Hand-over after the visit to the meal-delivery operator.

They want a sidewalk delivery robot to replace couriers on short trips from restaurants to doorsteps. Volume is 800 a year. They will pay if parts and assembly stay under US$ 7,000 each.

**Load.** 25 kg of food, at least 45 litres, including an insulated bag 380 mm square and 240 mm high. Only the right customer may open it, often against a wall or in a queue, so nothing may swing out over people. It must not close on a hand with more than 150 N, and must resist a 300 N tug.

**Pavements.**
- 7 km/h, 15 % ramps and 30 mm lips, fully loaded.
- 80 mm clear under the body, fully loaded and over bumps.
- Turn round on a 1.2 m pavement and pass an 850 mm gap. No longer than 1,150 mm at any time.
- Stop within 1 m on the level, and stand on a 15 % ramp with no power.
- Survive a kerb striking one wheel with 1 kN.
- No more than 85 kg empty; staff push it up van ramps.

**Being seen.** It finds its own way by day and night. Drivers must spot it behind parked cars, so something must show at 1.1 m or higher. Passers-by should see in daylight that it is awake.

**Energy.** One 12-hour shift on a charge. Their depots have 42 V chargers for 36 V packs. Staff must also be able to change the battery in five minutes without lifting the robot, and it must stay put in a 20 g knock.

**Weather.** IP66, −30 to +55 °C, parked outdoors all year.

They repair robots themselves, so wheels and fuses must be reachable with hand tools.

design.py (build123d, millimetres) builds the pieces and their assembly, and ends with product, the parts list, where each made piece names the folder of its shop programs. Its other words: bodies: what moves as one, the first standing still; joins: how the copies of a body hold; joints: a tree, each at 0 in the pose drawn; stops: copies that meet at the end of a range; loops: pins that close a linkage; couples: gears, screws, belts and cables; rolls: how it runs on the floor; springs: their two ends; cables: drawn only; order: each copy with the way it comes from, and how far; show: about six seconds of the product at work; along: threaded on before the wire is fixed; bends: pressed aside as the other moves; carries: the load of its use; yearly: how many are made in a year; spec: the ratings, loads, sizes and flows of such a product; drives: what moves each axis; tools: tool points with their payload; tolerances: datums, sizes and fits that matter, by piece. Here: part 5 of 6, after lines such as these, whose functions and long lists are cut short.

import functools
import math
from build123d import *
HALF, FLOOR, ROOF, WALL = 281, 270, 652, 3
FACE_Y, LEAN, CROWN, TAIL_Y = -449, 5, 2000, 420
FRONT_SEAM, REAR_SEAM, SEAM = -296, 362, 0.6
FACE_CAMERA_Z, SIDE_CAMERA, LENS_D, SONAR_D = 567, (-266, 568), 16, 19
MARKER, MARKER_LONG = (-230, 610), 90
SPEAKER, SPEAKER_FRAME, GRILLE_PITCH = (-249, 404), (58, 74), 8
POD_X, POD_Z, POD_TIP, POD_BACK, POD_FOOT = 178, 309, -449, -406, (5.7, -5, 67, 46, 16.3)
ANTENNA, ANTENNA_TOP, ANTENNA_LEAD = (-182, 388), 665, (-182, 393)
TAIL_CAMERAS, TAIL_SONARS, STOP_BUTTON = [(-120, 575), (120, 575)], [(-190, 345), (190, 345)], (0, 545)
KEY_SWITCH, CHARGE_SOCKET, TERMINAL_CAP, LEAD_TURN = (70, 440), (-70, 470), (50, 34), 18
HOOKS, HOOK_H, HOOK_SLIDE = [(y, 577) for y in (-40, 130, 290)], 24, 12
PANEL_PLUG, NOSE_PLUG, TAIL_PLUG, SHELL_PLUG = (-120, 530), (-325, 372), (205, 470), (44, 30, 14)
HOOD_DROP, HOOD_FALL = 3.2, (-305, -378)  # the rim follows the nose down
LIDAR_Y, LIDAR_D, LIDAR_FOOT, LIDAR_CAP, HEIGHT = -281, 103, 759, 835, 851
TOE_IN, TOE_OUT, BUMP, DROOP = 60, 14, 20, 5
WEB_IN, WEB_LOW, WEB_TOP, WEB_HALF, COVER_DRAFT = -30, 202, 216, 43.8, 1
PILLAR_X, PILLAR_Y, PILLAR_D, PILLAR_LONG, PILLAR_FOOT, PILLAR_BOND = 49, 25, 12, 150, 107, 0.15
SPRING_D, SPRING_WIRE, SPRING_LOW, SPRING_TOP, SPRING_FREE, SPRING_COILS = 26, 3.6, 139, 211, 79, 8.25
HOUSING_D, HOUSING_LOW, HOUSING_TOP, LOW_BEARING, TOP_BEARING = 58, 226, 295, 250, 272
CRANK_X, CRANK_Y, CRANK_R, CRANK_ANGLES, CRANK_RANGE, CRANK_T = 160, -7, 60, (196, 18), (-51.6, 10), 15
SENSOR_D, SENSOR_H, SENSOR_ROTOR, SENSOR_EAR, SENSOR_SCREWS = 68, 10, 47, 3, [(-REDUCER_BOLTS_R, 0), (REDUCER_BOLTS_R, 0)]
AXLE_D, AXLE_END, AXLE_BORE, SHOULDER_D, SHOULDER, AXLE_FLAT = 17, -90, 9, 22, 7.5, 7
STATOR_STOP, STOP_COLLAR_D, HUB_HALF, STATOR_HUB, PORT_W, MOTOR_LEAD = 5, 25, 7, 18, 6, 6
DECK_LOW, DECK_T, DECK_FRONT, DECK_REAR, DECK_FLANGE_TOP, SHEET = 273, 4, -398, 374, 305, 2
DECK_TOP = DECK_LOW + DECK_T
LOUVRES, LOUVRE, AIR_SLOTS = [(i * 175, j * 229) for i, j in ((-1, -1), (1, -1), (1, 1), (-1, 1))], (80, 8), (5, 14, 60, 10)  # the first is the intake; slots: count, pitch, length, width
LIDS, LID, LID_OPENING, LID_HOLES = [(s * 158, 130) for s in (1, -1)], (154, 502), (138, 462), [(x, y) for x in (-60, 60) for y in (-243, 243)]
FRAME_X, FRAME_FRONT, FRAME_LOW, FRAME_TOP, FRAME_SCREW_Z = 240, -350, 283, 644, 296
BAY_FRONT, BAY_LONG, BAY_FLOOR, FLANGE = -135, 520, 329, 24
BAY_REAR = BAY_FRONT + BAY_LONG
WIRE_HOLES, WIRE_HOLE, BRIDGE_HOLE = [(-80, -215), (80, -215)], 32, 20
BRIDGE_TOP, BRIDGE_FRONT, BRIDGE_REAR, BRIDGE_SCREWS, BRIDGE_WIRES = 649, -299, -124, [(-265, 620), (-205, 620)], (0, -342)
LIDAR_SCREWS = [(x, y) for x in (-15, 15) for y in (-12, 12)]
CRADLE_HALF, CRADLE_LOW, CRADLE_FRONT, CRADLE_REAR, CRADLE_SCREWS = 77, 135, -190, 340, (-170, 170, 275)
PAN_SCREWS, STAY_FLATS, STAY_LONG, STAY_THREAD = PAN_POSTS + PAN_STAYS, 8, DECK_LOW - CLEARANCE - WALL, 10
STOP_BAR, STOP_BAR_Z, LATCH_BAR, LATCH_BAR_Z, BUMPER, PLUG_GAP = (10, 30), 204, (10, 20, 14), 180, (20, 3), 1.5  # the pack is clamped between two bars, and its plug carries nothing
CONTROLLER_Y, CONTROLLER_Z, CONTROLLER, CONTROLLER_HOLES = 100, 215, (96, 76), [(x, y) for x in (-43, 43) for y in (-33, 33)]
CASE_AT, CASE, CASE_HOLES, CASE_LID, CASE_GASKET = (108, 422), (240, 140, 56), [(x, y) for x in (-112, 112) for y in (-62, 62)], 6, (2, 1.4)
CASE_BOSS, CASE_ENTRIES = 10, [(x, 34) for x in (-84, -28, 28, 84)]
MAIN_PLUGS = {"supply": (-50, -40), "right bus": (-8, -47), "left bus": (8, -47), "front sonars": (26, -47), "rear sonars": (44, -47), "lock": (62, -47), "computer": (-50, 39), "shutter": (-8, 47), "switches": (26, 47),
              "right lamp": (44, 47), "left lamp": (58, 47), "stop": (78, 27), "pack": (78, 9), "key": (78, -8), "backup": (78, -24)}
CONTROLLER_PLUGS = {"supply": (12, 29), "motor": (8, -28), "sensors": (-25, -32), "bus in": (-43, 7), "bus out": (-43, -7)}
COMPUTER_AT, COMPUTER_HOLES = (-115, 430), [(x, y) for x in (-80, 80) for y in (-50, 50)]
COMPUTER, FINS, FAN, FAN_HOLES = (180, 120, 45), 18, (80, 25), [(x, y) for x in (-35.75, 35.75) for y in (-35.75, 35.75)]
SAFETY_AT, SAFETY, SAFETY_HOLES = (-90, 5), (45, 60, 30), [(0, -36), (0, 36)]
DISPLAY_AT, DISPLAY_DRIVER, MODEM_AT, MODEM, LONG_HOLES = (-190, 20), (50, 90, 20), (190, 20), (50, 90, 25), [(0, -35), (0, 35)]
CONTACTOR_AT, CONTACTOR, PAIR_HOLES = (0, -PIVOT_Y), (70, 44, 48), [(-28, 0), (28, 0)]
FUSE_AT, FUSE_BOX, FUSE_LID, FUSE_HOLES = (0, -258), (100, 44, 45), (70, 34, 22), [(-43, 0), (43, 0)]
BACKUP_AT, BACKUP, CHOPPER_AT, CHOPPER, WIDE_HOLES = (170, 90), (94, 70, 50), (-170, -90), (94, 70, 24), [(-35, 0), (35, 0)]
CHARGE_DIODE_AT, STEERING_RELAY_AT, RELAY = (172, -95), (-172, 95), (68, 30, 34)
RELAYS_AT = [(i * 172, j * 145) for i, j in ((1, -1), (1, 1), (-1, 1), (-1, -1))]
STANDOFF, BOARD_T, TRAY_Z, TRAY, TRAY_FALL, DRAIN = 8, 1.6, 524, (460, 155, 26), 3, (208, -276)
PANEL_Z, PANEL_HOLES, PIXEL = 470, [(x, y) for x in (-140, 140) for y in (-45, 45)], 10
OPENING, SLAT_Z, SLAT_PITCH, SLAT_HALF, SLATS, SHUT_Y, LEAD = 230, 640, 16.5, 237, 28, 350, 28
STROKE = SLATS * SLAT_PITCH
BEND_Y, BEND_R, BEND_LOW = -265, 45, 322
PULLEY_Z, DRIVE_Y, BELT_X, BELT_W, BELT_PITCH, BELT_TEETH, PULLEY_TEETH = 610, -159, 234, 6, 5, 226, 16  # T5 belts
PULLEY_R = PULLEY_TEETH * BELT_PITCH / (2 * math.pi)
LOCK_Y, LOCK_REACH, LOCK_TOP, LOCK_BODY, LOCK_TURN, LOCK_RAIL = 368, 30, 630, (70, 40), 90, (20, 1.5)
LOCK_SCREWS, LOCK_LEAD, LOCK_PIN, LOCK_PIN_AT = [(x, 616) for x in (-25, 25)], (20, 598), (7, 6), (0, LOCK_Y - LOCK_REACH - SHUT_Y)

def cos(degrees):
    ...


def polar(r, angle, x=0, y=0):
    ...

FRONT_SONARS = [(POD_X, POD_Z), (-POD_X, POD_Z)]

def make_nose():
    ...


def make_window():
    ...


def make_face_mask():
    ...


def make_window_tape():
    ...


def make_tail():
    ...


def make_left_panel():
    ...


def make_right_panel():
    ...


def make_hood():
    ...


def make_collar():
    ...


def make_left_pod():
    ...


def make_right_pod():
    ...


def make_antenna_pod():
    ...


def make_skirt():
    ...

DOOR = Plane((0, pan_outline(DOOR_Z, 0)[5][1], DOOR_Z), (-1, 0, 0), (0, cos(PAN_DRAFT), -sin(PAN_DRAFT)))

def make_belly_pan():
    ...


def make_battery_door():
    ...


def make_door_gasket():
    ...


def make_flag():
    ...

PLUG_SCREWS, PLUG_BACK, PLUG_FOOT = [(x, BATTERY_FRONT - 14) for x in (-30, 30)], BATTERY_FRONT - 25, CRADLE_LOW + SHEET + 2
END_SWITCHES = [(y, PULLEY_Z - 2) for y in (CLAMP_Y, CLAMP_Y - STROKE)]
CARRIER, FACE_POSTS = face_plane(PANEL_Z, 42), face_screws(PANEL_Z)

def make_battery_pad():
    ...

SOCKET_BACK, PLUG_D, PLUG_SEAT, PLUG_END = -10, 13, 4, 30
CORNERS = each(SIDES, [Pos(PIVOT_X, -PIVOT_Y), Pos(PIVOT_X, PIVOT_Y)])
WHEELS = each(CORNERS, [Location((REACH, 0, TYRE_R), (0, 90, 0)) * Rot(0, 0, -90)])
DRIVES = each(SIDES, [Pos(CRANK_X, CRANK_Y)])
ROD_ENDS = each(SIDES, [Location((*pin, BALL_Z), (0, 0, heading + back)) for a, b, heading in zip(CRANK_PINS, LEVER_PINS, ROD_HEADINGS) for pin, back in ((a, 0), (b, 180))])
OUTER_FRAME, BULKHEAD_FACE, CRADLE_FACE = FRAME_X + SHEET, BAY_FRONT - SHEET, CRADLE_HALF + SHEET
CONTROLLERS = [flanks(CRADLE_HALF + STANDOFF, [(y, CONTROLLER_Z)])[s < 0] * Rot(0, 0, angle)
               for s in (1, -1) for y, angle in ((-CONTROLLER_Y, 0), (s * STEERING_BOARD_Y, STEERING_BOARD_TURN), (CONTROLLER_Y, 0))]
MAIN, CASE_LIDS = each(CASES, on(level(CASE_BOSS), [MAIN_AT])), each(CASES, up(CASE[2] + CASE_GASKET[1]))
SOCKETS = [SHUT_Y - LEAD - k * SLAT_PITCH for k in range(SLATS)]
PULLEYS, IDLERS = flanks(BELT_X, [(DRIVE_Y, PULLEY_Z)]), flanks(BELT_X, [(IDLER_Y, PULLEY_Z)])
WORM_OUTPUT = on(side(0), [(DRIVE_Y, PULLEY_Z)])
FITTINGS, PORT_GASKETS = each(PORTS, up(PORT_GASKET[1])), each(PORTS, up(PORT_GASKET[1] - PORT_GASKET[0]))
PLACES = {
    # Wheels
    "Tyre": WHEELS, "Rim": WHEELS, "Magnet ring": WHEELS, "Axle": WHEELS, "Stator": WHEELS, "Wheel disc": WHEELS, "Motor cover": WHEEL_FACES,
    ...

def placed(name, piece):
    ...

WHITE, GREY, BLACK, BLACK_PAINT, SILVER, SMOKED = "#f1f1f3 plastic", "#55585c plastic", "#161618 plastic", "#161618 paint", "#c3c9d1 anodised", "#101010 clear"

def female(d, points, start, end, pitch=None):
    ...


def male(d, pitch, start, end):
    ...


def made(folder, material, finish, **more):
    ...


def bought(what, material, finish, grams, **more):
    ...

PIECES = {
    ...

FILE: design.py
    "Fan": bought("potted axial fan 80 x 80 x 25, 12 V 2 W, 64 m3/h, closed corners, IP68", "PBT", BLACK, 90),
    "Fan screw": {"bought": "ISO7380 M4x35"},
    "Louvre": bought("louvred air filter for an 80 mm fan, 8 deep, with washable mat and M4 inserts", "ABS", BLACK, 22, threads=female(4, FAN_HOLES, 0, LOUVRE[1] - 1)),
    "Louvre screw": {"bought": "ISO7380 M4x10", "finish": "stainless steel"},
    "Display driver": bought("potted LED scan controller with HUB75 port and a 5 V 3 A converter, 12 V, Ethernet, IP67", "PC-ABS V0", BLACK, 110, threads=female(4, LONG_HOLES, 0, 9)),
    "Display driver screw": {"bought": "ISO7380 M4x8"},
    "Shell connector": bought("sealed hybrid connector pair, keyed and latched, 14 poles 10 A and 3 coax, with adhesive foot", "PA6", BLACK, 22),
    "Key switch": bought("sealed key switch M16, 2 positions, maintained, IP67", "zinc", "chrome", 22, threads=male(16, 1, 0, -10)),
    "Charge socket": bought("sealed charging socket M16 with cap, keyed, 42 V 10 A and a pilot pin, IP67", "PA6", BLACK, 14, threads=male(16, 1, 0, -10)),
    "Tail fitting nut": bought("hex lock nut M16x1", "brass", "nickel", 2, threads=female(16, [(0, 0)], 0, 2.5, 1)),
    "Terminal cap": bought("closed cup grommet for a 50 mm hole, 2 mm panel, 34 deep", "rubber EPDM", "black rubber", 13),
    "Pan stay": made("pan_stay", "aluminium 6061-T6", "aluminium", threads=female(4, [(0, 0)], 0, STAY_THREAD) + female(4, [(0, 0)], STAY_LONG, STAY_LONG - STAY_THREAD)),
    "Deck washer": bought("sealing washer M4, 12 x 1.5, stainless steel faced with EPDM", "stainless steel", "stainless steel", 0.9),
    "Unit screw": {"bought": "ISO7380 M4x12", "finish": "stainless steel"},
    "Contactor screw": {"bought": "ISO7380 M4x16", "finish": "stainless steel"},
    "Eye": bought("potted outdoor LED matrix module P10, 320 x 160, 32 x 16 pixels, 5 V 10 W", "PC", "#f0eca8 plastic", 3),
    "Pixel panel": bought("potted outdoor LED matrix module P10, 320 x 160, 32 x 16 pixels, 5 V 10 W", "PC", BLACK, 420, threads=female(3, PANEL_HOLES, 0, 8)),
    "Pixel panel screw": {"bought": "ISO7380 M3x8"},
    "Face camera": bought("sealed wide-angle colour camera with bezel, 12 V 1 W, coax", "aluminium and glass", BLACK, 35),
    "Bezel tape": bought("double-sided acrylic foam tape ring 17 x 29 x 1.1", "foam", "black foam", 0.3),
    "Camera": bought("sealed colour camera, 12 V 1 W, coax", "aluminium and glass", BLACK, 20),
    "Sonar": bought("ultrasonic sensor 58 kHz, 12 V 0.2 W, IP67", "PBT", BLACK, 14),
    "Marker lamp": bought("LED marker strip 90 x 7, 12 V 0.5 W", "PC", "#c9705c plastic", 4),
    "Speaker": bought("waterproof speaker 58 x 74, 8 ohm 3 W", "steel", BLACK, 55),
    "Antenna": bought("LTE and satellite patch antenna 24 x 16", "ceramic", "grey plastic", 10),
    "Stop button": bought("sealed emergency stop switch M16, 30 mm head, 2 NC, IP67", "PA6", "yellow plastic", 14, threads=male(16, 1, 0, -10)),
    "Stop button head": bought("sealed emergency stop switch M16, 30 mm head, 2 NC, IP67", "PA6", "red plastic", 6),
    "Stop button nut": bought("hex lock nut M16x1", "brass", "nickel", 2, threads=female(16, [(0, 0)], 0, 2.5, 1)),
    "Lidar": bought("spinning lidar 32 channels, 60 m, 12 V 10 W, Ethernet", "aluminium and PC", "#08080a plastic", 720, threads=female(4, LIDAR_SCREWS, 0, 9)),
    "Lidar cap": bought("spinning lidar 32 channels, 60 m, 12 V 10 W, Ethernet", "aluminium", "#a9adb3 paint", 80),
    "Lidar screw": {"bought": "ISO7380 M4x10"},
    "Lidar post screw": {"bought": "ISO7380 M4x6"},
}


# ---------------------------------------------------------------- Links and joints

def copies(*names, k=0, sets=1):
    """The copies of pieces; of the k-th set, where each piece comes in several like sets."""
    return [f"{name}-{k * (len(PLACES[name]) // sets) + n + 1}" for name in names for n in range(len(PLACES[name]) // sets)]


def place_of(copy):
    name, number = copy.rsplit("-", 1)
    return PLACES[name][int(number) - 1]


def point(place, at=(0, 0, 0)):
    return [round(v, 3) for v in (place * Pos(*at)).position]


def heading(place, way=(0, 0, 1)):
    return [round(v, 5) + 0 for v in (place * Pos(*way)).position - place.position]


def hinge(name, parent, body, place, way=(0, 0, 1), **more):
    return {"name": name, "type": "hinge", "on": parent, "moves": body, "at": point(place), "axis": heading(place, way), **more}


def joined(how, many, few):
    """Joins each of many copies to its own among few."""
    return [[copy, few[n * len(few) // len(many)], how] for n, copy in enumerate(many)]


def join(how, name, *others):
    return joined(how, copies(name), copies(*others))


CORNER_NAMES, SIDE_NAMES = ["left front", "left rear", "right rear", "right front"], ["left", "right"]
LEVERS = ["Inner rod lever-1", "Outer rod lever-1", "Inner rod lever-2", "Outer rod lever-2"]
BALL_PARTS = ("Ball washer", "Ball screw")
BODIES, JOINTS, LOOPS, STOPS, SPRINGS, MOTORS = {"frame": []}, [], [], [], [], []

for s, name in enumerate(SIDE_NAMES):
    BODIES[f"{name} crank"] = copies("Steering output", "Steering encoder rotor", "Encoder set screw", "Crank", "Crank dowel", "Crank screw", "Rod end ball", k=s, sets=2) + [c for end in (0, 2) for c in copies(*BALL_PARTS, k=4 * s + end, sets=8)]
    JOINTS.append(hinge(f"{name} steering", "frame", f"{name} crank", DRIVES[s] * Pos(0, 0, DECK_LOW), range=list(CRANK_RANGE)))
    MOTORS.append({"joint": f"{name} steering", "by": copies("Steering motor", "Steering output", k=s, sets=2), "rated": 28, "peak": 80, "speed": 90})

# A wheel drops onto its upper pads only when the robot is lifted, or over a hollow.
for k, name in enumerate(CORNER_NAMES):
    of, at = functools.partial(copies, k=k, sets=4), CORNERS[k]
    BODIES[f"{name} knuckle"] = (of("Pivot shaft", "Pivot bearing cone", "Pivot spacer", "Pivot sleeve", "Pivot nut", "Knuckle", "Knuckle screw", "Pillar", "Pillar screw", "Arm cover", "Arm cover screw", "Spring")
                                 + of("Stop pad")[2:] + [LEVERS[k]] + of("Left-hand rod end ball") + copies(*BALL_PARTS, k=2 * k + 1, sets=8))
    BODIES[f"{name} arm"] = of("Wheel carrier", "Earth screw", "Pillar bush", "Pillar scraper", "Axle", "Axle nut", "Axle set screw", "Axle sleeve", "Lead seal", "Stator", "Stator key", "Hall board", "Hall latch",
                               "Encoder reader", "Hub bearing inner ring") + of("Stop pad")[:2]
    BODIES[f"{name} wheel"] = of("Tyre", "Rim", "Magnet ring", "Motor cover", "Motor cover screw", "Cover O-ring", "Hub bearing outer ring", "Hub seal", "Hub end cap", "Encoder ring", "Wheel disc", "Disc screw")
    BODIES[f"{name} rod"] = of("Steering rod", "Rod end", "Rod nut", "Left-hand rod end", "Left-hand rod nut")
    JOINTS += [hinge(f"{name} pivot", "frame", f"{name} knuckle", at * Pos(0, 0, LOW_BEARING), (0, 0, 1 if k % 2 else -1), range=[-TOE_OUT, TOE_IN]),
               {"name": f"{name} suspension", "type": "slide", "on": f"{name} knuckle", "moves": f"{name} arm", "at": point(at, (PILLAR_X, 0, WEB_LOW)), "axis": [0, 0, 1], "range": [-DROOP, BUMP]},
               hinge(f"{name} wheel", f"{name} arm", f"{name} wheel", WHEELS[k], (0, 0, 1 if k < 2 else -1)),
               hinge(f"{name} rod", f"{SIDE_NAMES[k // 2]} crank", f"{name} rod", ROD_ENDS[2 * k])]
    LOOPS.append({"between": [f"{name} rod", f"{name} knuckle"], "at": point(ROD_ENDS[2 * k + 1]), "axis": [0, 0, 1]})
    STOPS += [{"joint": f"{name} suspension", "at": end, "between": [of(meets)[0], of("Stop pad")[pad]]} for end, meets, pad in ((BUMP, "Knuckle", 0), (-DROOP, "Wheel carrier", 2))]
    SPRINGS.append({"copy": of("Spring")[0], "from": [f"{name} arm", point(at, (PILLAR_X, 0, SPRING_LOW))], "to": [f"{name} knuckle", point(at, (PILLAR_X, 0, SPRING_TOP))]})
    MOTORS.append({"joint": f"{name} wheel", "by": of("Stator", "Magnet ring"), "rated": 8, "peak": 20, "speed": 1002})

BODIES["leading bar"] = copies("Leading bar", "Belt clamp", "Belt clamp insert", "Belt clamp screw", "Switch magnet", "Lock pin", "Lock pin washer") + ["Slat seal-1"]
BODIES["lock hook"] = copies("Lock hook")
BODIES["shutter shaft"] = copies("Cross shaft", "Pulley", "Shutter output", "Shaft set screw")
BODIES["stop button"] = copies("Stop button head")
JOINTS += [{"name": "shutter", "type": "slide", "on": "frame", "moves": "leading bar", "at": [0, SHUT_Y, SLAT_Z], "axis": [0, -1, 0], "range": [0, STROKE], "after": {"lock": LOCK_TURN}},
           hinge("lock", "frame", "lock hook", PLACES["Lock"][0], range=[0, LOCK_TURN]),
           hinge("shutter shaft", "frame", "shutter shaft", WORM_OUTPUT[0]),
           {"name": "stop button", "type": "slide", "on": "frame", "moves": "stop button", "at": point(PLACES["Stop button"][0]), "axis": [0, -1, 0], "range": [0, 4]}]
STOPS += [{"joint": "shutter", "at": 0, "between": ["Leading bar-1", "Closing seal-1"]}, {"joint": "shutter", "at": STROKE, "between": ["Belt clamp-1", "Front bulkhead-1"]}]
MOTORS.append({"joint": "shutter", "by": ["Shutter motor-1", "Shutter output-1"], "rated": 60, "peak": 80, "speed": 150})
MOTORS.append({"joint": "lock", "by": ["Lock-1", "Lock hook-1"], "rated": 0.3, "peak": 0.6, "speed": 180})
COUPLES = [{"follows": "shutter shaft", "drive": "shutter", "ratio": math.degrees(1 / PULLEY_R), "between": ["Pulley-1", "Belt clamp-1"], "belt": "Belt-1"}]
for s, name in enumerate(SIDE_NAMES):
    BODIES[f"{name} idler"] = copies("Idler", k=s, sets=2)
    JOINTS.append(hinge(f"{name} idler", "frame", f"{name} idler", IDLERS[s], (0, 0, 1 - 2 * s)))
    COUPLES.append({"follows": f"{name} idler", "drive": "shutter shaft", "between": copies("Idler", "Pulley", k=s, sets=2), "belt": f"Belt-{s + 1}"})
for n, slat in enumerate(copies("Slat")):
    BODIES[f"slat {n + 1}"] = [slat] + copies("Slat seal")[n + 1:n + 2]
    JOINTS.append(hinge(f"slat {n + 1}", f"slat {n}" if n else "leading bar", f"slat {n + 1}", place_of(slat), (1, 0, 0), range=[-8, 24], limp=True))

JOINS = (join("press", "Tyre", "Rim") + join("glue", "Magnet ring", "Rim") + join("press", "Hub bearing outer ring", "Motor cover") + join("press", "Hub bearing inner ring", "Axle")
         + joined("press", copies("Hub end cap"), copies("Motor cover")[0::2]) + joined("press", copies("Hub seal"), copies("Motor cover")[1::2]) + joined("glue", copies("Encoder ring"), copies("Motor cover")[1::2])
         + join("press", "Stator", "Axle") + join("glue", "Hall board", "Stator") + join("glue", "Encoder reader", "Stator") + join("glue", "Hall latch", "Stator") + join("solder", "Hall latch", "Hall board")
         + join("press", "Pillar bush", "Wheel carrier") + join("press", "Pillar scraper", "Wheel carrier") + join("glue", "Pillar", "Knuckle") + join("press", "Crank dowel", "Crank") + join("press", "Wheel plug", "Wheel connector")
         + joined("glue", copies("Stop pad"), [copy for k in range(4) for copy in copies("Wheel carrier", "Knuckle", k=k, sets=4)]) + join("press", "Pivot bearing cup", "Pivot housing") + join("press", "Pivot seal", "Pivot housing")
         + join("press", "Pan nut", "Cradle") + join("press", "Controller standoff", "Cradle") + join("glue", "Case gasket", "Case lid") + join("press", "Tail nut", "Rear bulkhead")
         + join("press", "Bridge nut", "Side frame") + join("press", "Box pin nut", "Floor beam") + join("press", "Shaft bush", "Side frame") + join("glue", "Collar", "Hood") + join("crimp", "Door nut", "Belly pan")
         + join("glue", "Tray seal", "Front bulkhead") + join("glue", "Drain pipe", "Drain tray") + [["Cargo box-1", lid, "rests"] for lid in copies("Floor lid")] + join("press", "Lid nut", "Bay floor") + join("rests", "Divider", "Cargo box") + joined("glue", copies("End switch"), ["Side frame-1"])
         + joined("glue", ["Switch magnet-1"], ["Belt clamp-1"]) + join("glue", "Closing seal", "Tail") + join("glue", "Wiper", "Lidar bridge") + join("glue", "Window tape", "Nose") + join("glue", "Face mask", "Window tape") + join("glue", "Window", "Window tape") + join("glue", "Left pod", "Nose") + join("glue", "Right pod", "Nose")
         + join("glue", "Antenna pod", "Tail") + join("glue", "Antenna", "Antenna pod") + join("glue", "Skirt", "Left panel", "Right panel") + join("glue", "Marker lamp", "Left panel", "Right panel")
         + join("glue", "Speaker", "Left panel", "Right panel") + join("glue", "Bezel tape", "Window") + join("glue", "Face camera", "Bezel tape") + join("glue", "Camera", "Hood", "Left panel", "Right panel", "Tail", "Tail") + join("glue", "Sonar", "Left pod", "Right pod", "Tail", "Tail")
         + join("glue", "Door gasket", "Battery door") + join("glue", "Battery pad", "Battery door") + join("glue", "Battery bumper", "Battery stop") + join("press", "Belt clamp insert", "Belt clamp") + join("glue", "Flag rod", "Flag socket") + join("clamp", "Flag clip", "Flag rod") + join("glue", "Flag film", "Flag")
         + join("press", "Lead seal", "Axle") + join("press", "Steering buffer", "Steering stop") + join("press", "Face nut", "Face carrier") + join("glue", "Window bead", "Window tape")
         + joined("glue", copies("Face washer", sets=2), ["Window-1"]) + join("glue", "Nose bracket", "Nose") + join("glue", "Bridge rib", "Lidar bridge") + join("glue", "Lock rail", "Rear bulkhead")
         + join("glue", "Seam seal", "Nose", "Nose", "Left panel", "Right panel") + join("glue", "Pan seal", "Deck") + join("glue", "Door batten", "Belly pan") + join("glue", "Eye", "Pixel panel")
         + joined("glue", copies("Slat seal"), copies("Leading bar", "Slat")[:-1]) + join("glue", "Hood seal", "Hood") + join("glue", "Collar seal", "Collar") + join("glue", "Panel hook", "Left panel", "Right panel")
         + joined("glue", copies("Shell connector"), ["Side frame-1", "Side frame-2", "Side frame-2", "Rear bulkhead-1"]))


# ---------------------------------------------------------------- Order of assembly

def first(*names):
    return [{"put": list(names)}]


def put(names, travel, way=(0, 0, 1)):
    """Steps that bring copies in from a direction of their own: a screw comes from its head's side."""
    steps = {}
    for copy in names:
        steps.setdefault(tuple(heading(place_of(copy), way)), []).append(copy)
    return [{"put": batch, "from": list(direction), "travel": travel} for direction, batch in steps.items()]


def fit(name, travel=30, way=(0, 0, 1)):
    return put(copies(name), travel, way)


def group(name, steps, direction, travel):
    """Builds a group aside, and brings it in."""
    return [{"group": name, "steps": steps}, {"put": ["@" + name], "from": list(direction), "travel": travel}]


ABOVE, BELOW, LEFT, RIGHT, AHEAD, BEHIND = (0, 0, 1), (0, 0, -1), (1, 0, 0), (-1, 0, 0), (0, -1, 0), (0, 1, 0)


def wheel_steps(k):
    of, out, inward = functools.partial(copies, k=k, sets=4), heading(WHEELS[k]), heading(WHEELS[k], BELOW)
    covers = []
    for face, fittings in ((0, put(of("Hub end cap"), 30, BELOW)), (1, put(of("Hub seal"), 30) + put(of("Encoder ring"), 30))):
        mine = functools.partial(copies, k=2 * k + face, sets=8)
        steps = first(*mine("Motor cover")) + fittings + put(mine("Hub bearing inner ring", "Hub bearing outer ring"), 30, BELOW) + put(mine("Cover O-ring"), 20, BELOW)
        covers.append(group(f"motor cover {2 * k + face + 1}", steps, inward if face else out, 120) + put(mine("Motor cover screw"), 20))
    stator = first(*of("Axle")) + put(of("Stator key"), 20) + put(of("Stator"), 120, BELOW) + put(of("Hall latch"), 15) + put(of("Hall board"), 20) + put(of("Encoder reader"), 30, BELOW) + put(of("Lead seal"), 15, BELOW)
    return (first(*of("Rim")) + put(of("Magnet ring"), 40) + put(of("Tyre"), 60) + covers[1] + group(f"stator {k + 1}", stator, out, 130) + covers[0]
            + put(of("Wheel disc"), 20) + put(of("Disc screw"), 20) + put(of("Axle sleeve"), 80, BELOW))


def corner_steps(k):
    of, lower, upper = functools.partial(copies, k=k, sets=4), functools.partial(copies, k=2 * k, sets=8), functools.partial(copies, k=2 * k + 1, sets=8)
    housing = first(*of("Pivot housing")) + put(lower("Pivot bearing cup", "Pivot bearing cone"), 40) + put(lower("Pivot seal"), 20, BELOW)
    carrier = (first(*of("Wheel carrier")) + put(of("Earth screw"), 10) + put(lower("Pillar bush"), 30, BELOW) + put(upper("Pillar bush"), 20) + put(of("Pillar scraper"), 20, BELOW)
               + put(lower("Stop pad"), 40, LEFT))
    knuckle = (first(*of("Knuckle")) + put(upper("Stop pad"), 10) + put(of("Pivot shaft"), 20) + put(of("Knuckle screw"), 60) + put(of("Spring"), 60, BELOW)
               + group(f"carrier {k + 1}", carrier, heading(CORNERS[k], LEFT), 50) + put(of("Pillar"), 140) + put(of("Pillar screw"), 15) + put(of("Arm cover"), 160) + put(of("Arm cover screw"), 20))
    return (group(f"pivot housing {k + 1}", housing, ABOVE, 90) + put(of("Housing screw"), 60) + group(f"knuckle {k + 1}", knuckle, BELOW, 120) + put(of("Pivot spacer"), 80, BELOW)
            + put(upper("Pivot bearing cup", "Pivot bearing cone"), 60) + put(upper("Pivot seal"), 40, BELOW) + put(of("Pivot sleeve"), 40, BELOW) + put([LEVERS[k]], 40) + put(of("Pivot nut"), 25))


def rod_steps(k):
    of = functools.partial(copies, k=k, sets=4)
    rod = first(*of("Steering rod")) + put(of("Rod nut", "Left-hand rod nut"), 25, BELOW) + put(of("Rod end", "Rod end ball", "Left-hand rod end", "Left-hand rod end ball"), 25, RIGHT)
    return put(of("Ball washer"), 20) + group(f"rod {k + 1}", rod, ABOVE, 30) + put(of("Ball screw"), 30)


def panel_steps(s):
    mine = functools.partial(copies, k=s, sets=2)
    return (first(["Left panel-1", "Right panel-1"][s]) + put(mine("Skirt"), 50, BELOW) + put(mine("Marker lamp"), 10) + put(mine("Panel hook"), 50, RIGHT) + put([f"Camera-{s + 2}"], 20, BELOW) + put(mine("Speaker"), 20)
            + [{"put": [f"Seam seal-{s + 3}"], "from": list(BEHIND), "travel": 20}])


ORDER = first("Deck-1") + fit("Grommet", 20) + fit("Steering stop", 20) + fit("Stop seal", 10) + fit("Stop screw", 20) + fit("Steering buffer", 25) + fit("Axle beam", 40)
ORDER += fit("Louvre", 15) + fit("Louvre screw", 15) + put(["Fan-2"], 30, BELOW) + put(copies("Fan screw", k=1, sets=2), 40)
for k in range(4):
    ORDER += corner_steps(k)
for s in range(2):
    mine = functools.partial(copies, k=s, sets=2)
    drive = first(*mine("Steering motor", "Steering output")) + put(mine("Steering encoder rotor"), 30) + put(mine("Encoder set screw"), 10) + put(mine("Steering O-ring"), 30)
    ORDER += group(f"steering motor {s + 1}", drive, BELOW, 50) + put(mine("Steering motor screw"), 30)
ORDER += fit("Steering encoder", 35) + fit("Steering encoder screw")
ORDER += fit("Contactor") + fit("Fuse box") + fit("Backup battery") + fit("Brake chopper") + fit("Brake relay") + fit("Steering relay") + fit("Charge diode") + fit("Pan stay") + fit("Deck washer", 10) + fit("Contactor screw", 18) + fit("Unit screw", 15)
for s in range(2):  # the pin is pressed into the bare crank on an anvil
    mine = functools.partial(copies, k=s, sets=2)
    ORDER += group(f"crank {s + 1}", first(*mine("Crank")) + put(mine("Crank dowel"), 20), ABOVE, 30)
ORDER += fit("Crank screw")
for k in range(4):
    ORDER += rod_steps(k)
ORDER += group("floor beam", first("Floor beam-1") + fit("Box pin nut", 10), ABOVE, 60) + fit("Floor beam screw")
CRADLE = (first("Cradle-1") + fit("Pan nut", 10) + fit("Controller standoff", 15, BELOW) + fit("Battery slide", 130) + fit("Slide screw", 15) + fit("Plug bush", 15) + [{"put": copies("Battery plug", "Battery plug pin"), "from": list(ABOVE), "travel": 150}] + fit("Plug screw") + fit("Pan post")
          + group("battery stop", first("Battery stop-1") + fit("Battery bumper", 10, BELOW), ABOVE, 100) + fit("Battery stop screw", 15) + fit("Motor controller", 20) + fit("Controller screw", 15))
ORDER += group("cradle", CRADLE, BELOW, 180) + fit("Cradle screw", 15)
PAN = first("Belly pan-1") + fit("Door batten", 20, BELOW) + fit("Door nut", 20) + fit("Connector gasket", 10) + fit("Vent gasket", 10) + fit("Wheel connector", 20) + fit("Vent", 20) + fit("Connector nut", 15) + fit("Vent nut", 15)
ORDER += fit("Pan seal", 180, BELOW) + group("pan", PAN, BELOW, 180) + fit("Pan washer", 10) + fit("Pan screw")
CONTROLS = (first("Control case-1") + fit("Case grommet", 15) + fit("Main board", 60) + fit("Main board screw", 60) + fit("Safety relay", 60) + fit("Safety relay screw", 60)
            + group("case lid", first("Case lid-1") + fit("Case gasket", 10, BELOW), AHEAD, 20) + fit("Case screw", 20))
FRONT_WALL = (first("Front bulkhead-1") + group("control case", CONTROLS, AHEAD, 30) + fit("Computer") + fit("Computer screw") + put(["Fan-1"], 30) + put(copies("Fan screw", sets=2), 40)
              + fit("Tray seal", 10) + [{"put": ["Drain tray-1"], "from": list(AHEAD), "travel": 50}] + fit("Tray screw", 20) + fit("Tray washer", 15) + fit("Tray nut", 15)
              + [{"put": ["Shutter motor-1", "Shutter output-1"], "from": list(AHEAD), "travel": 60}] + fit("Shutter motor screw"))
REAR_WALL = first("Rear bulkhead-1") + fit("Tail nut", 10) + fit("Tail post", 15) + fit("Terminal cap", 40) + fit("Lock rail", 40, BEHIND)

BAY = first("Bay floor-1") + fit("Lid nut", 10) + group("front wall", FRONT_WALL, AHEAD, 40) + group("rear wall", REAR_WALL, BEHIND, 40)
for s, direction in enumerate((LEFT, RIGHT)):
    mine = functools.partial(copies, k=s, sets=2)
    wall = (first(*mine("Side frame")) + put(mine("Bridge nut"), 10) + put(mine("Shaft bush"), 10) + ([] if s else fit("End switch", 15))
            + put(mine("Idler", "Idler race"), 20, BELOW) + put(mine("Idler screw"), 25) + put(mine("Idler nut"), 15))
    BAY += group(f"side wall {s + 1}", wall, direction, 40) + put(mine("Frame rivet"), 15)
BAY += fit("Pulley", 30, BELOW) + [{"put": [belt], "in_place": "wound"} for belt in copies("Belt")] + fit("Cross shaft", 500, LEFT) + fit("Shaft set screw", 15)
LID_TILT = {"at": [0, LIDS[0][1] + LID[1] / 2, BAY_FLOOR], "axis": list(RIGHT), "angle": 30}
LID_STEPS = [{"put": [lid], "turn": LID_TILT, "path": [[-s * 20, -45, 5], [0, 0, 330]]} for lid, s in zip(copies("Floor lid"), (1, -1))]
ORDER += group("bay", BAY + fit("Shell connector", 10), ABOVE, 60) + fit("Frame screw", 15) + LID_STEPS + fit("Lid screw", 15) + fit("Box pin washer", 10) + fit("Box pin", 15) + fit("Drain pipe", 300) + fit("Cargo box", 320) + fit("Divider", 320, BEHIND)
CURTAIN = first("Leading bar-1") + fit("Lock pin washer", 10) + fit("Lock pin", 15) + [step for pair in zip(copies("Slat seal"), copies("Slat")) for strip in pair for step in put([strip], 2 * SLAT_HALF + 5, LEFT)]
for s, inward in enumerate((-12, 12)):
    mine = functools.partial(copies, k=s, sets=2)
    clamp = first(*mine("Belt clamp")) + put(mine("Belt clamp insert"), 10) + ([] if s else fit("Switch magnet", 10))
    ORDER += [{"group": f"belt clamp {s + 1}", "steps": clamp}, {"put": [f"@belt clamp {s + 1}"], "path": [[inward, 0, 0], [0, 0, 60]]}]
CURTAIN += [{"put": copies("Lock", "Lock hook"), "path": [[16, -2, 0], [0, 0, -30]]}]
ORDER += [{"group": "curtain", "steps": CURTAIN}, {"put": ["@curtain"], "path": [[0, -3.5, 0], [0, 0, 70]]}] + fit("Belt clamp screw", 15) + fit("Lock screw", 35)
ORDER += fit("Left guide", 520, BEHIND) + fit("Right guide", 520, BEHIND) + fit("Left guide bend", 250, AHEAD) + fit("Right guide bend", 250, AHEAD) + fit("Guide screw", 15)
FACE_UNITS = (first("Face carrier-1") + fit("Face nut", 10) + fit("Face post", 15) + put(copies("Pixel panel", "Eye"), 30) + fit("Pixel panel screw")
              + fit("Display driver") + fit("Display driver screw") + fit("Modem") + fit("Modem screw"))
ORDER += group("face", FACE_UNITS, AHEAD, 60) + fit("Carrier screw", 15) + fit("Carrier nut", 15)
LIDAR = first("Lidar-1", "Lidar cap-1") + fit("Lidar post", 20, BELOW) + fit("Lidar screw", 130)
HOOD = (first("Hood-1") + put(["Camera-1"], 15, BELOW) + fit("Hood post", 15) + fit("Hood nut", 15) + group("collar", first("Collar-1") + fit("Collar seal", 60, BELOW), ABOVE, 20) + fit("Hood seal", 10, BELOW)
        + group("bridge", first("Lidar bridge-1") + fit("Bridge grommet", 10) + fit("Bridge rib", 10) + fit("Wiper", 20, BEHIND), BELOW, 30) + fit("Hood screw", 15)
        + group("lidar", LIDAR, ABOVE, 130) + fit("Lidar post screw", 15) + fit("Flag socket", 40) + fit("Flag socket screw", 20))
ORDER += group("hood", HOOD, ABOVE, 60) + fit("Bridge screw", 15)
NOSE = first("Nose-1") + fit("Window tape", 160, BEHIND) + fit("Face mask", 160, BEHIND) + fit("Window", 20, AHEAD) + fit("Window bead", 20, AHEAD) + put(copies("Face washer", sets=2), 20, BELOW)
NOSE += fit("Bezel tape", 10) + fit("Face camera", 30) + fit("Left pod", 160, BEHIND) + fit("Right pod", 160, BEHIND) + put(["Sonar-1", "Sonar-2"], 30, BELOW)
NOSE += fit("Nose bracket", 40, BEHIND) + [{"put": ["Seam seal-1", "Seam seal-2"], "from": list(BEHIND), "travel": 20}]
REAR = (first("Tail-1") + group("antenna", first("Antenna pod-1") + fit("Antenna", 40, BELOW), ABOVE, 40) + put(["Camera-4", "Camera-5", "Sonar-3", "Sonar-4"], 30, BELOW)
        + put(["Stop button-1", "Stop button head-1"], 40) + fit("Stop button nut", 35) + fit("Key switch", 40) + fit("Charge socket", 40) + fit("Tail fitting nut", 35) + fit("Closing seal", 20, AHEAD))
# The leads of the nose, each side panel and the tail end in one plug each, on a loop that lets it be mated while the piece is held off.
for s, direction in enumerate((LEFT, RIGHT)):
    ORDER += [{"group": f"side panel {s + 1}", "steps": panel_steps(s)}, {"put": [f"@side panel {s + 1}"], "path": [[0, HOOK_SLIDE, 0], [80 * direction[0], 0, 0]]}]
ORDER += group("tail", REAR, BEHIND, 90) + fit("Tail washer", 10) + fit("Tail screw", 15)
# The nose slides in under the hood's rim, and is lifted onto the edge of the bridge. It comes off alone, for the fuses, by the four screws in its window and four under it.
ORDER += [{"group": "nose", "steps": NOSE}, {"put": ["@nose"], "path": [[0, BRIDGE_FRONT - FRONT_SEAM, 0], [0, -HOOD_DROP, -HOOD_DROP], [0, -180, 0]]}]
ORDER += put(copies("Face washer", k=1, sets=2), 10) + fit("Face screw", 20) + fit("Panel washer", 5) + fit("Panel screw", 200)
for k in range(4):
    ORDER += group(f"wheel {k + 1}", wheel_steps(k), heading(WHEELS[k]), 90) + put(copies("Axle nut", k=k, sets=4), 15) + put(copies("Axle set screw", k=k, sets=4), 25)
ORDER += fit("Wheel plug", 15) + fit("Battery", 540, BEHIND) + [{"put": ["Battery latch-1"], "path": [[0, 0, LATCH_BAR[2] + 0.5], [0, 60, 0]]}] + fit("Thumb screw", 45)
ORDER += group("door", first("Battery door-1") + fit("Door gasket", 10, BELOW) + fit("Battery pad", 10, BELOW), heading(DOOR.location), 40) + fit("Door screw", 20)
ORDER += fit("Flag rod", 50) + fit("Flag clip", 180)
for k, flag in enumerate(copies("Flag")):
    ORDER += group(f"flag {k + 1}", first(flag) + put(copies("Flag film", k=k, sets=2), 10), heading(place_of(flag), LEFT), 30)
ORDER += fit("Flag screw", 15) + fit("Flag nut", 15)


# ---------------------------------------------------------------- Harness

def bends(d, corners, radius=3.6):
    """Points and directions along straight runs, with bends of so many diameters' radius."""
    points = [Vector(c) for c in corners]
    ways = [(b - a).normalized() for a, b in zip(points, points[1:])]
    through = [(points[0], ways[0])]
    for p, a, b in zip(points[1:], ways, ways[1:]):
        reach = radius * d * math.tan(math.radians(a.get_angle(b)) / 2)
        through += [(p - a * reach, a), (p + b * reach, b)]
    return [["frame", [round(v, 2) for v in p], [round(v, 4) for v in way]] for p, way in through + [(points[-1], ways[-1])]]


def lead(d, *corners, finish="black rubber"):
    return {"d": d, "finish": finish, "through": bends(d, corners)}


def into_case(lead_name, y=None):
    """The corners by which a lead comes under the control case, from the depth y before it, and goes up through its place in a grommet."""
    (x, deep), names = next(entry for entry in zip(CASE_ENTRIES, CASE_LEADS) if lead_name in entry[1])
    x, inside = polar(7, 60 * names.index(lead_name), CASE_AT[0] + x, BULKHEAD_FACE - deep)
    return [(x, y, UNDER_CASE)] * (y is not None) + [(x, inside, UNDER_CASE), (x, inside, UNDER_CASE + 38)]


def over_plug(plug):
    return [point(MAIN[0], (*MAIN_PLUGS[plug], z)) for z in (42, BOARD_T)]


def to_main(plug, y=None):
    return into_case(plug, y) + over_plug(plug)


def to_safety_relay(lead_name, y=None):
    *corners, (x, y, _) = into_case(lead_name, y)
    return corners + [(x, y, CASE_AT[1] + SAFETY_AT[1] - SAFETY[1] / 2)]


def to_controller(n, plug, out):
    return [point(CONTROLLERS[n], (*CONTROLLER_PLUGS[plug], z)) for z in (out, BOARD_T)]


def under_computer(x, y, z):
    return (x, y, z), (x, COMPUTER_PORTS, z), (x, COMPUTER_PORTS, COMPUTER_AT[1] - 60)


def over_computer(x, y, z):
    return (x, y, z), (x, COMPUTER_PORTS, z), (x, COMPUTER_PORTS, COMPUTER_AT[1] + 60)


def wheel_leads(k):
    """From the stator through the hollow axle and in a wide bow to the plug; from its socket in a loop to the wheel's controller, and on to the brake relay.
    The bow is 215 long, and keeps a radius of 8 diameters through all steering and springing. The loop lets the pan be set down with all plugs in."""
    arm, port, board, (x, y) = f"{CORNER_NAMES[k]} arm", FITTINGS[k], (0, 2, 5, 3)[k], RELAYS_AT[k]
    axle = [[arm, point(WHEELS[k], (0, 0, z)), heading(WHEELS[k], BELOW)] for z in (JACKET_END, AXLE_END)]
    cores = [[arm, *rest] for _, *rest in bends(2.2, [point(WHEELS[k], p) for p in ((0, -34, 0), (0, 0, 0), (0, 0, JACKET_END))])]
    bow = bends(MOTOR_LEAD, [point(WHEELS[k], (0, 0, AXLE_END - z)) for z in (0, BOW[0])] + [point(port, (0, 0, PLUG_END + z)) for z in (BOW[1], 0)], 11)
    near, plug = to_controller(board, "motor", 36)
    loop = [(math.copysign(u, x), math.copysign(v, y), z) for u, v, z in PAN_LOOP]
    phases = to_controller(board, "motor", abs(x) - CRADLE_HALF - STANDOFF)
    return [{"d": MOTOR_LEAD, "finish": "black rubber", "through": axle + bow[2:3] + bow[-1:]},
            {"d": 2.2, "finish": "orange rubber", "through": cores},  # the jacket ends in the axle, and the cores bend singly, each in a glass sleeve; one is drawn
            lead(5.5, *[point(port, (0, 0, SOCKET_BACK - z)) for z in (0, 22)], *loop, (near[0], near[1], loop[-1][2]), near, plug),
            lead(5, *phases[::-1], (x, y, plug[2]), (x, y, DECK_LOW - RELAY[2]), finish="orange rubber")]


def plug_ends(n, lane):
    """Where a lead enters the socket and the plug of a shell connector, lane above its middle."""
    ends = [point(PLACES["Shell connector"][n], (s * SHELL_PLUG[0] / 2, 0, SHELL_PLUG[2] / 2)) for s in (-1, 1)]
    return [(x, y, z + lane) for x, y, z in ends]


def side_leads(d, n, lane, start, window, end):
    """From the shell in a slack loop to a connector on a side frame; from there through the frame's window at (y, z)."""
    socket, plug = plug_ends(n, lane)
    x, turn_y = socket[0], plug[1] + 28 + lane
    return [lead(d, *start, (math.copysign(LOOP_X, x), turn_y, plug[2] + 24), (x, turn_y, plug[2]), plug),
            lead(d, socket, (x, socket[1] - 22, socket[2]), (x, *window), *end)]


def nose_leads(d, lane, starts, end):
    """From the nose in a loop, on which it is drawn off, to its connector; from there through the window of the right side frame."""
    socket, (x, y, z) = plug_ends(2, lane)
    return [lead(d, *start, (-60, -398, 345 + lane), (-60, -370, 335 + lane), (x, y - 25, z), (x, y, z)) for start in starts] + [lead(d, socket, (x, -245, z), (-215, -245, z), *end)]


def from_terminals(x, z):
    """From the back of a fitting of the tail, round in its cap, and out behind the bulkhead."""
    y = TAIL_WIRES - 2 * LEAD_TURN - 0.2
    return [(x, TAIL_Y - 30, z), (x, y, z), (x + 2 * LEAD_TURN + 0.2, y, z), (x + 2 * LEAD_TURN + 0.2, TAIL_WIRES, z)]


def tail_leads(d, lane, starts, y, end, window=True):
    """From the tail in hanging loops to its connector; from there along the left side frame to y, and through its window."""
    socket, plug = plug_ends(3, lane)
    x, z = 125 - lane, socket[2]
    loops = [lead(d, *start, (start[-1][0], plug[1], TAIL_LOOP + lane), (x, plug[1], TAIL_LOOP + lane), (x, plug[1], z), plug) for start in starts]
    return loops + [lead(d, socket, (GAP_X, socket[1], z), (GAP_X, y, z), *[(215, y, z)] * window, *end)]


# Rails.
# Pack, 36 V, 60 A: plus and minus from the battery's plug to the main fuse and the negative bus of the fuse box. Its signal pins go to the main board:
#   CAN, with charge and cell temperature, and the enable line. The key switch, a charger's pilot and the main board can each hold that line.
# Charging socket, 42 V, 8 A: through the charge diode and the 10 A fuse, so its pins are dead. A charger's plug grounds the pilot, which opens the watchdog's channel.
# Backed bus, 36 V, 30 A: through the 30 A fuse and the backup battery, whose cells stay full and take over only when the pack's bus falls under 28 V.
#   It feeds nothing but the steering (through the steering relay to two fuses of 15 A), the main board (5 A) and the safety relay (5 A): 28 A at most.
# Wheels, 36 V: from the pack alone, through the contactor back to five fuses of 15 A, one to each wheel's controller and one to the brake chopper, which takes
#   what a full, frozen or tripped pack refuses. Every lead from the fuse box has a second core back to the negative bus.
# Main board: it feeds the computer, and makes 12 V, 3 A for shutter and lock alone, 12 V, 0.5 A for sensors, lamps and itself, and 3.3 V.
# Brake relays, 36 V, 0.1 A: from the safety relay's fuse through the contactor's auxiliary contact. Without current they short the wheel motors' phases.
# Wheel motors with their Hall boards and encoders, and steering motors with their Hall sensors (each 20 A peak in the windings, 12.5 A from the rail):
#   one hybrid lead each, to its own motor controller. Steering encoders: PWM to that controller's ENC_A, a timer input. The six controllers take CAN from the main board.
# Shutter motor (12 V, 2 A; a shunt stops it at 2.5 A, which is 80 N), lock, end switches, sonars, marker lamps, the backup's ready pin: plugs of the main board.
# Lidar, cameras, speakers, modem, fans, display driver: powered ports of the computer. Pixel panel: 5 V, 2 A and a ribbon from the display driver. Antenna: the modem.
# Stopping (category 1). Both contacts of the stop button, and the main board's watchdog, lie in the channels of the safety relay. It cuts the shutter's
#   bridge at once. The controllers, told by CAN or by its silence, brake (0.75 s from 8 km/h) and cross the wheels (0.7 s), which holds the robot with no power.
#   After 2 s the relay opens the contactor and the steering relay, whatever they did, and the brake relays fall.
#   If the pack, the main fuse, the contactor or the main board fails, the steering keeps its supply, and crosses the wheels all the same.
# Switching off. The key only asks for it: the main board holds the enable line until the steering encoders show the wheels crossed.
# Air. The fan on the deck draws about 25 m3/h through its louvre into the nose, and out over the deck by the other three. That keeps the nose 8 K,
#   and the pan under the deck 6 K, above the air outside.
COMPUTER_PORTS, GAP_X, LOOP_X, TAIL_LOOP, FUSE_Z, BOW, JACKET_END, UNDER_CASE = BULKHEAD_FACE - 25, 256, 264, 385, DECK_LOW - 15, (96, 18), -14, 330
PAN_LOOP = [(204, 100, 195), (204, 12, 195), (204, 12, 143), (204, 92, 143)]
SUPPLY_Z, SUPPLY_RAMP, STEERING_BOW = CONTROLLER_Z + CONTROLLER_PLUGS["supply"][1], 35, (60, 160)
BUS_CORNERS = {"bus in": (-7, 60), "bus out": (-43, -44)}  # by a steering controller, round its plugs and its neighbour's
CASE_LEADS = (("coils", "stop button", "safety supply"), ("right bus", "left bus", "front sonars", "shutter", "right lamp", "computer"), ("supply", "rear sonars", "lock", "pack", "backup"), ("left lamp", "switches", "key"))
FUSE_FRONT, FUSE_REAR = (FUSE_AT[1] + s * FUSE_BOX[1] / 2 for s in (-1, 1))
FUSE_LOW, CONTACTOR_LOW, (RIGHT_HOLE, LEFT_HOLE) = DECK_LOW - FUSE_BOX[2], DECK_LOW - CONTACTOR[2], WIRE_HOLES
CABLES = [cable for k in range(4) for cable in wheel_leads(k)]
for x, colour in ((-12, "black rubber"), (12, "orange rubber")):
    CABLES.append(lead(6.5, (x, PLUG_BACK, 165), (x, FUSE_REAR - 10, 165), (x, FUSE_REAR - 10, FUSE_LOW), finish=colour))
for x, d in ((-12, 6.5), (12, 6.5), (27, 3)):  # the studs of fuse box and contactor look down; the thin lead is the auxiliary contact's
    CABLES.append(lead(d, (x, FUSE_FRONT + 10, FUSE_LOW), (x, FUSE_FRONT + 10, 180), (x, CONTACTOR_AT[1] + 8, 180), (x, CONTACTOR_AT[1] + 8, CONTACTOR_LOW), finish="orange rubber"))
for n in range(6):
    s, lane = (1 if n < 3 else -1), n % 3
    near, plug = to_controller(n, "supply", 22 + 6 * lane)
    y = FUSE_AT[1] + 8 - 8 * lane
    ramp = [(near[0], near[1] - SUPPLY_RAMP, SUPPLY_Z)] * (lane == 1)  # down to a steering controller
    CABLES.append(lead(5, (s * FUSE_BOX[0] / 2, y, SUPPLY_Z), (near[0], y, SUPPLY_Z), *ramp, near, plug, finish="orange rubber"))
    CABLES.append(lead(2, *to_controller(n, "motor", 14)[::-1], *to_controller(n, "sensors", 14)))  # the signal cores of the hybrid lead
UNIT_LEADS = [(4, 108, 0, BACKUP_AT, BACKUP), (4, 108, 10, BACKUP_AT, BACKUP), (4, 108, 0, CHOPPER_AT, CHOPPER), (4, 108, 5, CHARGE_DIODE_AT, RELAY), (4, 108, 5, STEERING_RELAY_AT, RELAY), (4, 108, 10, STEERING_RELAY_AT, RELAY)]
for d, lane, drop, (x, y), (wide, _, _) in UNIT_LEADS + [(2, 113 if at[1] > 0 else 116, 0, at, RELAY) for at in RELAYS_AT]:
    s, out, z = math.copysign(1, x), FUSE_AT[1] + 108 - lane, FUSE_Z - drop
    CABLES.append(lead(d, (s * FUSE_BOX[0] / 2, out, z), (s * lane, out, z), (s * lane, y, z), (x - s * wide / 2, y, z), finish="orange rubber"))
for s, first_board, order, bus, hole in ((1, 0, ("bus in", "bus out"), "left bus", LEFT_HOLE), (-1, 3, ("bus out", "bus in"), "right bus", RIGHT_HOLE)):
    near, plug = to_controller(first_board, order[0], 20)
    CABLES.append(lead(4, *to_main(bus)[::-1], (*hole, UNDER_CASE), (*hole, near[2]), (near[0], hole[1] + 20, near[2]), near, plug))
    for n, socket in enumerate(order, first_board):
        corner = point(CONTROLLERS[first_board + 1], (*BUS_CORNERS[socket], 16))
        CABLES.append(lead(2.6, *to_controller(n, order[1], 16)[::-1], corner, *to_controller(n + 1, order[0], 16)))
    (y, z), (near, plug) = STEERING_BOW, to_controller(first_board + 1, "motor", CRANK_X - CRADLE_HALF - STANDOFF)
    CABLES.append(lead(6, (s * CRANK_X, s * (CRANK_Y + 30), z), (s * CRANK_X, s * y, z), near, plug))  # the bow lets the plug be drawn
    (x, y, z), down = point(DRIVES[s < 0], (*polar(SENSOR_D / 2, 180 + s * 20), DECK_TOP + 8)), (hole[0] + 6 * s, hole[1] + 6)
    near, plug = to_controller(first_board + 1, "sensors", 32)
    CABLES.append(lead(2, (x, y, z), (down[0], y, z), (*down, z + 2), (*down, 200), (near[0], -170, 200), (near[0], -60, 200), near, plug))
x, y = LEFT_HOLE
CABLES += [lead(4, (30, FUSE_REAR, FUSE_Z - 5), (30, y, FUSE_Z - 5), (x - 8, y, FUSE_Z - 5), (x - 8, y, UNDER_CASE), *to_main("supply"), finish="orange rubber"),
           lead(3, (0, PLUG_BACK, 176), (0, -205, 176), (x - 4, y + 7, 190), (x - 4, y + 7, UNDER_CASE), *to_main("pack")),
           lead(2, (BACKUP_AT[0] - BACKUP[0] / 2, 65, 252), (102, 65, 252), (102, -180, 252), (x + 8, y - 3, 252), (x + 8, y - 3, UNDER_CASE), *to_main("backup"))]
x, y = RIGHT_HOLE
CABLES += [lead(3, (-CONTACTOR[0] / 2, CONTACTOR_AT[1], 252), (x + 8, CONTACTOR_AT[1], 252), (x + 8, y, 252), (x + 8, y, UNDER_CASE), *to_safety_relay("coils")),
           lead(2, (STEERING_RELAY_AT[0] + RELAY[0] / 2, 87, 252), (-102, 87, 252), (-102, -180, 252), (x - 8, y - 3, 252), (x - 8, y - 3, UNDER_CASE), *to_safety_relay("coils")),
           lead(3, (-30, FUSE_REAR, FUSE_Z - 5), (-30, y - 8, FUSE_Z - 5), (x, y - 8, FUSE_Z - 5), (x, y - 8, UNDER_CASE), *to_safety_relay("safety supply"), finish="orange rubber"),
           lead(3, *[point(PLACES["Safety relay"][0], (0, 20, z)) for z in (SAFETY[2], 42)], *over_plug("stop")),
           lead(5, *under_computer(-31, 0, UNDER_CASE)[:0:-1], *to_main("computer")),
           lead(2, (COMPUTER_AT[0] + FAN[0] / 2, -210, 455), (-62, -210, 455), *over_computer(-62, -210, 504)),
           lead(2, (LOUVRES[0][0] + FAN[0] / 2, LOUVRES[0][1], 290), (-120, LOUVRES[0][1], 290), *under_computer(-120, LOUVRES[0][1], 345))]
# The leads of the hood and the display go down before the curtain, and back under it.
WIRES_Y, LOW_Z = BRIDGE_WIRES[1], 305
at_face = functools.partial(point, CARRIER.location)
CABLES += [lead(5, (0, LIDAR_Y, LIDAR_FOOT), (0, LIDAR_Y, 690), (3, WIRES_Y + 2, 682), (3, WIRES_Y + 2, LOW_Z), *under_computer(-40, -260, LOW_Z)),
           lead(2.5, point(PLACES["Camera"][0], (0, 0, -17)), point(PLACES["Camera"][0], (0, 0, -21)), (-4, WIRES_Y - 2, 657), (-4, WIRES_Y - 2, LOW_Z), *under_computer(-50, -260, LOW_Z))]
for (x, y), port in ((DISPLAY_AT, -70), (MODEM_AT, -60)):
    CABLES.append(lead(4, at_face((x, y - MODEM[1] / 2, -14)), at_face((x, -100, -14)), (port, WIRES_Y - 8, 345), *under_computer(port, WIRES_Y - 8, LOW_Z)))
for d, y in ((1, 24), (3, 4)):  # the panel's ribbon and its supply
    CABLES.append(lead(d, at_face((DISPLAY_AT[0] + DISPLAY_DRIVER[0] / 2, y, -15)), at_face((-70, y, -15)), at_face((-70, y, 0))))
# Nose: both sonars share the supply poles of its plug, by a splice in the boot; so do those of the tail.
y = (FACE_CAMERA_Z - PANEL_Z) / cos(LEAN)
CABLES += nose_leads(2.5, 5, [[point(PLACES["Face camera"][0], (0, 0, -22)), *map(at_face, ((0, y, 10), (-172, y, 10), (-172, -110, 10)))]], under_computer(-190, -245, 350))
CABLES += nose_leads(2.5, -5, [[(x, POD_TIP + 30, z), (x, POD_BACK + 8, z), (x, POD_BACK + 8, 340)] for x, z in FRONT_SONARS], [(-170, -245, 340), (-60, -215, UNDER_CASE), *to_main("front sonars")])
for n, s in enumerate((1, -1)):
    CABLES += side_leads(2.5, n, 0, [(s * (HALF - 17), *SIDE_CAMERA), (s * 251, *SIDE_CAMERA)], (-205, 504), over_computer(-110 + 10 * s, -205, 504))
    CABLES += side_leads(2, n, 6, [(s * HALF, *MARKER), (s * LOOP_X, *MARKER)], (-235, 495), [(s * 215, -235, 495), *to_main(f"{SIDE_NAMES[n]} lamp", -235)])
    CABLES += side_leads(2.5, n, -6, [(s * LOOP_X, SPEAKER[0] + 16, SPEAKER[1]), (s * LOOP_X, -180, SPEAKER[1]), (s * LOOP_X, -180, 548)], (-222, 508), over_computer(-110 + 65 * s, -222, 508))
TAIL_WIRES = BAY_REAR + SHEET + SHELL_PLUG[2] / 2
for n, (x, z) in enumerate(TAIL_CAMERAS):
    CABLES += tail_leads(2.5, 9 + 3 * n, [[(x, TAIL_Y - 17, z), (x, TAIL_WIRES, z), (x / 3, TAIL_WIRES, 480)]], -215, over_computer(-160 + 20 * n, -215, 500))
x, y = ANTENNA_LEAD
CABLES += tail_leads(2.5, 6, [[(x, y, ANTENNA_TOP - 8), (x, y, 642), (x, 410.5, 629), (x, 410.5, 560), (-110, TAIL_WIRES, 480)]], -290,
                     [(GAP_X, -335, 392), (GAP_X, -372, 392), *[at_face((MODEM_AT[0] + 12, v, -16)) for v in (-72, MODEM_AT[1] - MODEM[1] / 2)]], window=False)
CABLES += tail_leads(3.5, 2, [from_terminals(*STOP_BUTTON)], -212, to_safety_relay("stop button", -212))
CABLES += tail_leads(2, -2, [from_terminals(*KEY_SWITCH)], -218, to_main("key", -218))  # from the connector on, the charger's pilot runs with it
CABLES += tail_leads(2.5, -5, [[(x - math.copysign(10, x), TAIL_WIRES, z), (x / 3, TAIL_WIRES, z)] for x, z in TAIL_SONARS], -222, to_main("rear sonars", -222))
x, y = LEFT_HOLE
CABLES += tail_leads(5, -10, [from_terminals(*CHARGE_SOCKET)], -228, [(x, y - 9, 380), (x, y - 9, 215), (118, -170, 215), (118, CHARGE_DIODE_AT[1], 215), (*CHARGE_DIODE_AT, 215), (*CHARGE_DIODE_AT, DECK_LOW - RELAY[2])])
for n, (y, z) in enumerate(END_SWITCHES):
    CABLES.append(lead(2.5, (FRAME_X, y, z), (GAP_X + 4, y, z), (GAP_X + 4, y - 40 * n, 492 + 4 * n), (GAP_X + 4, -240, 488 + 4 * n), (215, -240, 488 + 4 * n), *to_main("switches", -240)))
x, z = LOCK_LEAD
CABLES.append(lead(2.5, (x, BAY_REAR + 3, z), (x, 399, z), (x + 40, 399, 590), (GAP_X, 399, 590), (GAP_X, 360, 500), (GAP_X, -246, 500), (215, -246, 500), *to_main("lock", -246)))
CABLES.append(lead(4, (-80, BULKHEAD_FACE - 20, PULLEY_Z - 29), (-120, BULKHEAD_FACE - 20, PULLEY_Z - 29), (-200, -192, 570), (-236, -192, 570), (-236, -192, 496), (-200, -210, 496), (0, -210, 490), *to_main("shutter", -210)))


# ---------------------------------------------------------------- At work

def track(s):
    """The point (y, z) that lies s along the curtain's way from the first socket."""
    straight, quarter = SOCKETS[0] - BEND_Y, math.pi * BEND_R / 2
    angle = min(max(s - straight, 0), quarter) / BEND_R
    return SOCKETS[0] - min(s, straight) - BEND_R * math.sin(angle), SLAT_Z - BEND_R * (1 - math.cos(angle)) - max(s - straight - quarter, 0)


def curtain(travel):
    """The shutter that far open, with each slat's angle to the one before it."""
    move, s, last = {"shutter": travel}, travel, 0
    for n in range(SLATS):
        near, far = s, s + 2 * SLAT_PITCH
        for _ in range(30):
            middle = (near + far) / 2
            near, far = (middle, far) if math.dist(track(s), track(middle)) < SLAT_PITCH else (near, middle)
        (y0, z0), (y1, z1) = track(s), track(near)
        slope = math.degrees(math.atan2(z0 - z1, y0 - y1))
        move[f"slat {n + 1}"], s, last = round(slope - last, 3) + 0, near, slope
    return move


def steer(angle):
    return {"left steering": angle, "right steering": angle}


OPEN_STEPS = [round(STROKE - k * SLAT_PITCH / 2, 2) for k in range(43)][::-1]
SHOW = ([{"light": True, "move": {"roll": 500}, "seconds": 1.5}, {"move": {**steer(CRANK_RANGE[0]), "lock": LOCK_TURN}, "seconds": 1}, {"move": curtain(OPEN_STEPS[0]), "seconds": 0.7, "steady": True}]
        + [{"move": curtain(travel), "seconds": 0.055, "steady": True} for travel in OPEN_STEPS[1:]] + [{"move": steer(0), "seconds": 1}])


if __name__ == "__main__":
    assembly = Compound(children=[
        *placed("Nose", make_nose()),  # Nose
        *placed("Tail", make_tail()),  # Tail
        *placed("Left panel", make_left_panel()),  # Left panel
        *placed("Right panel", make_right_panel()),  # Right panel
        *placed("Hood", make_hood()),  # Hood
        *placed("Left pod", make_left_pod()),  # Left pod
        *placed("Right pod", make_right_pod()),  # Right pod
        *placed("Antenna pod", make_antenna_pod()),  # Antenna pod
        *placed("Skirt", make_skirt()),  # Skirt
        *placed("Window", make_window()),  # Window
        *placed("Face mask", make_face_mask()),  # Face mask
        *placed("Window tape", make_window_tape()),  # Window tape
        *placed("Collar", make_collar()),  # Collar
        *placed("Belly pan", make_belly_pan()),  # Belly pan
        *placed("Battery door", make_battery_door()),  # Battery door
        *placed("Door gasket", make_door_gasket()),  # Door gasket
        *placed("Battery pad", make_battery_pad()),  # Battery pad
        *placed("Flag", make_flag()),  # Flag
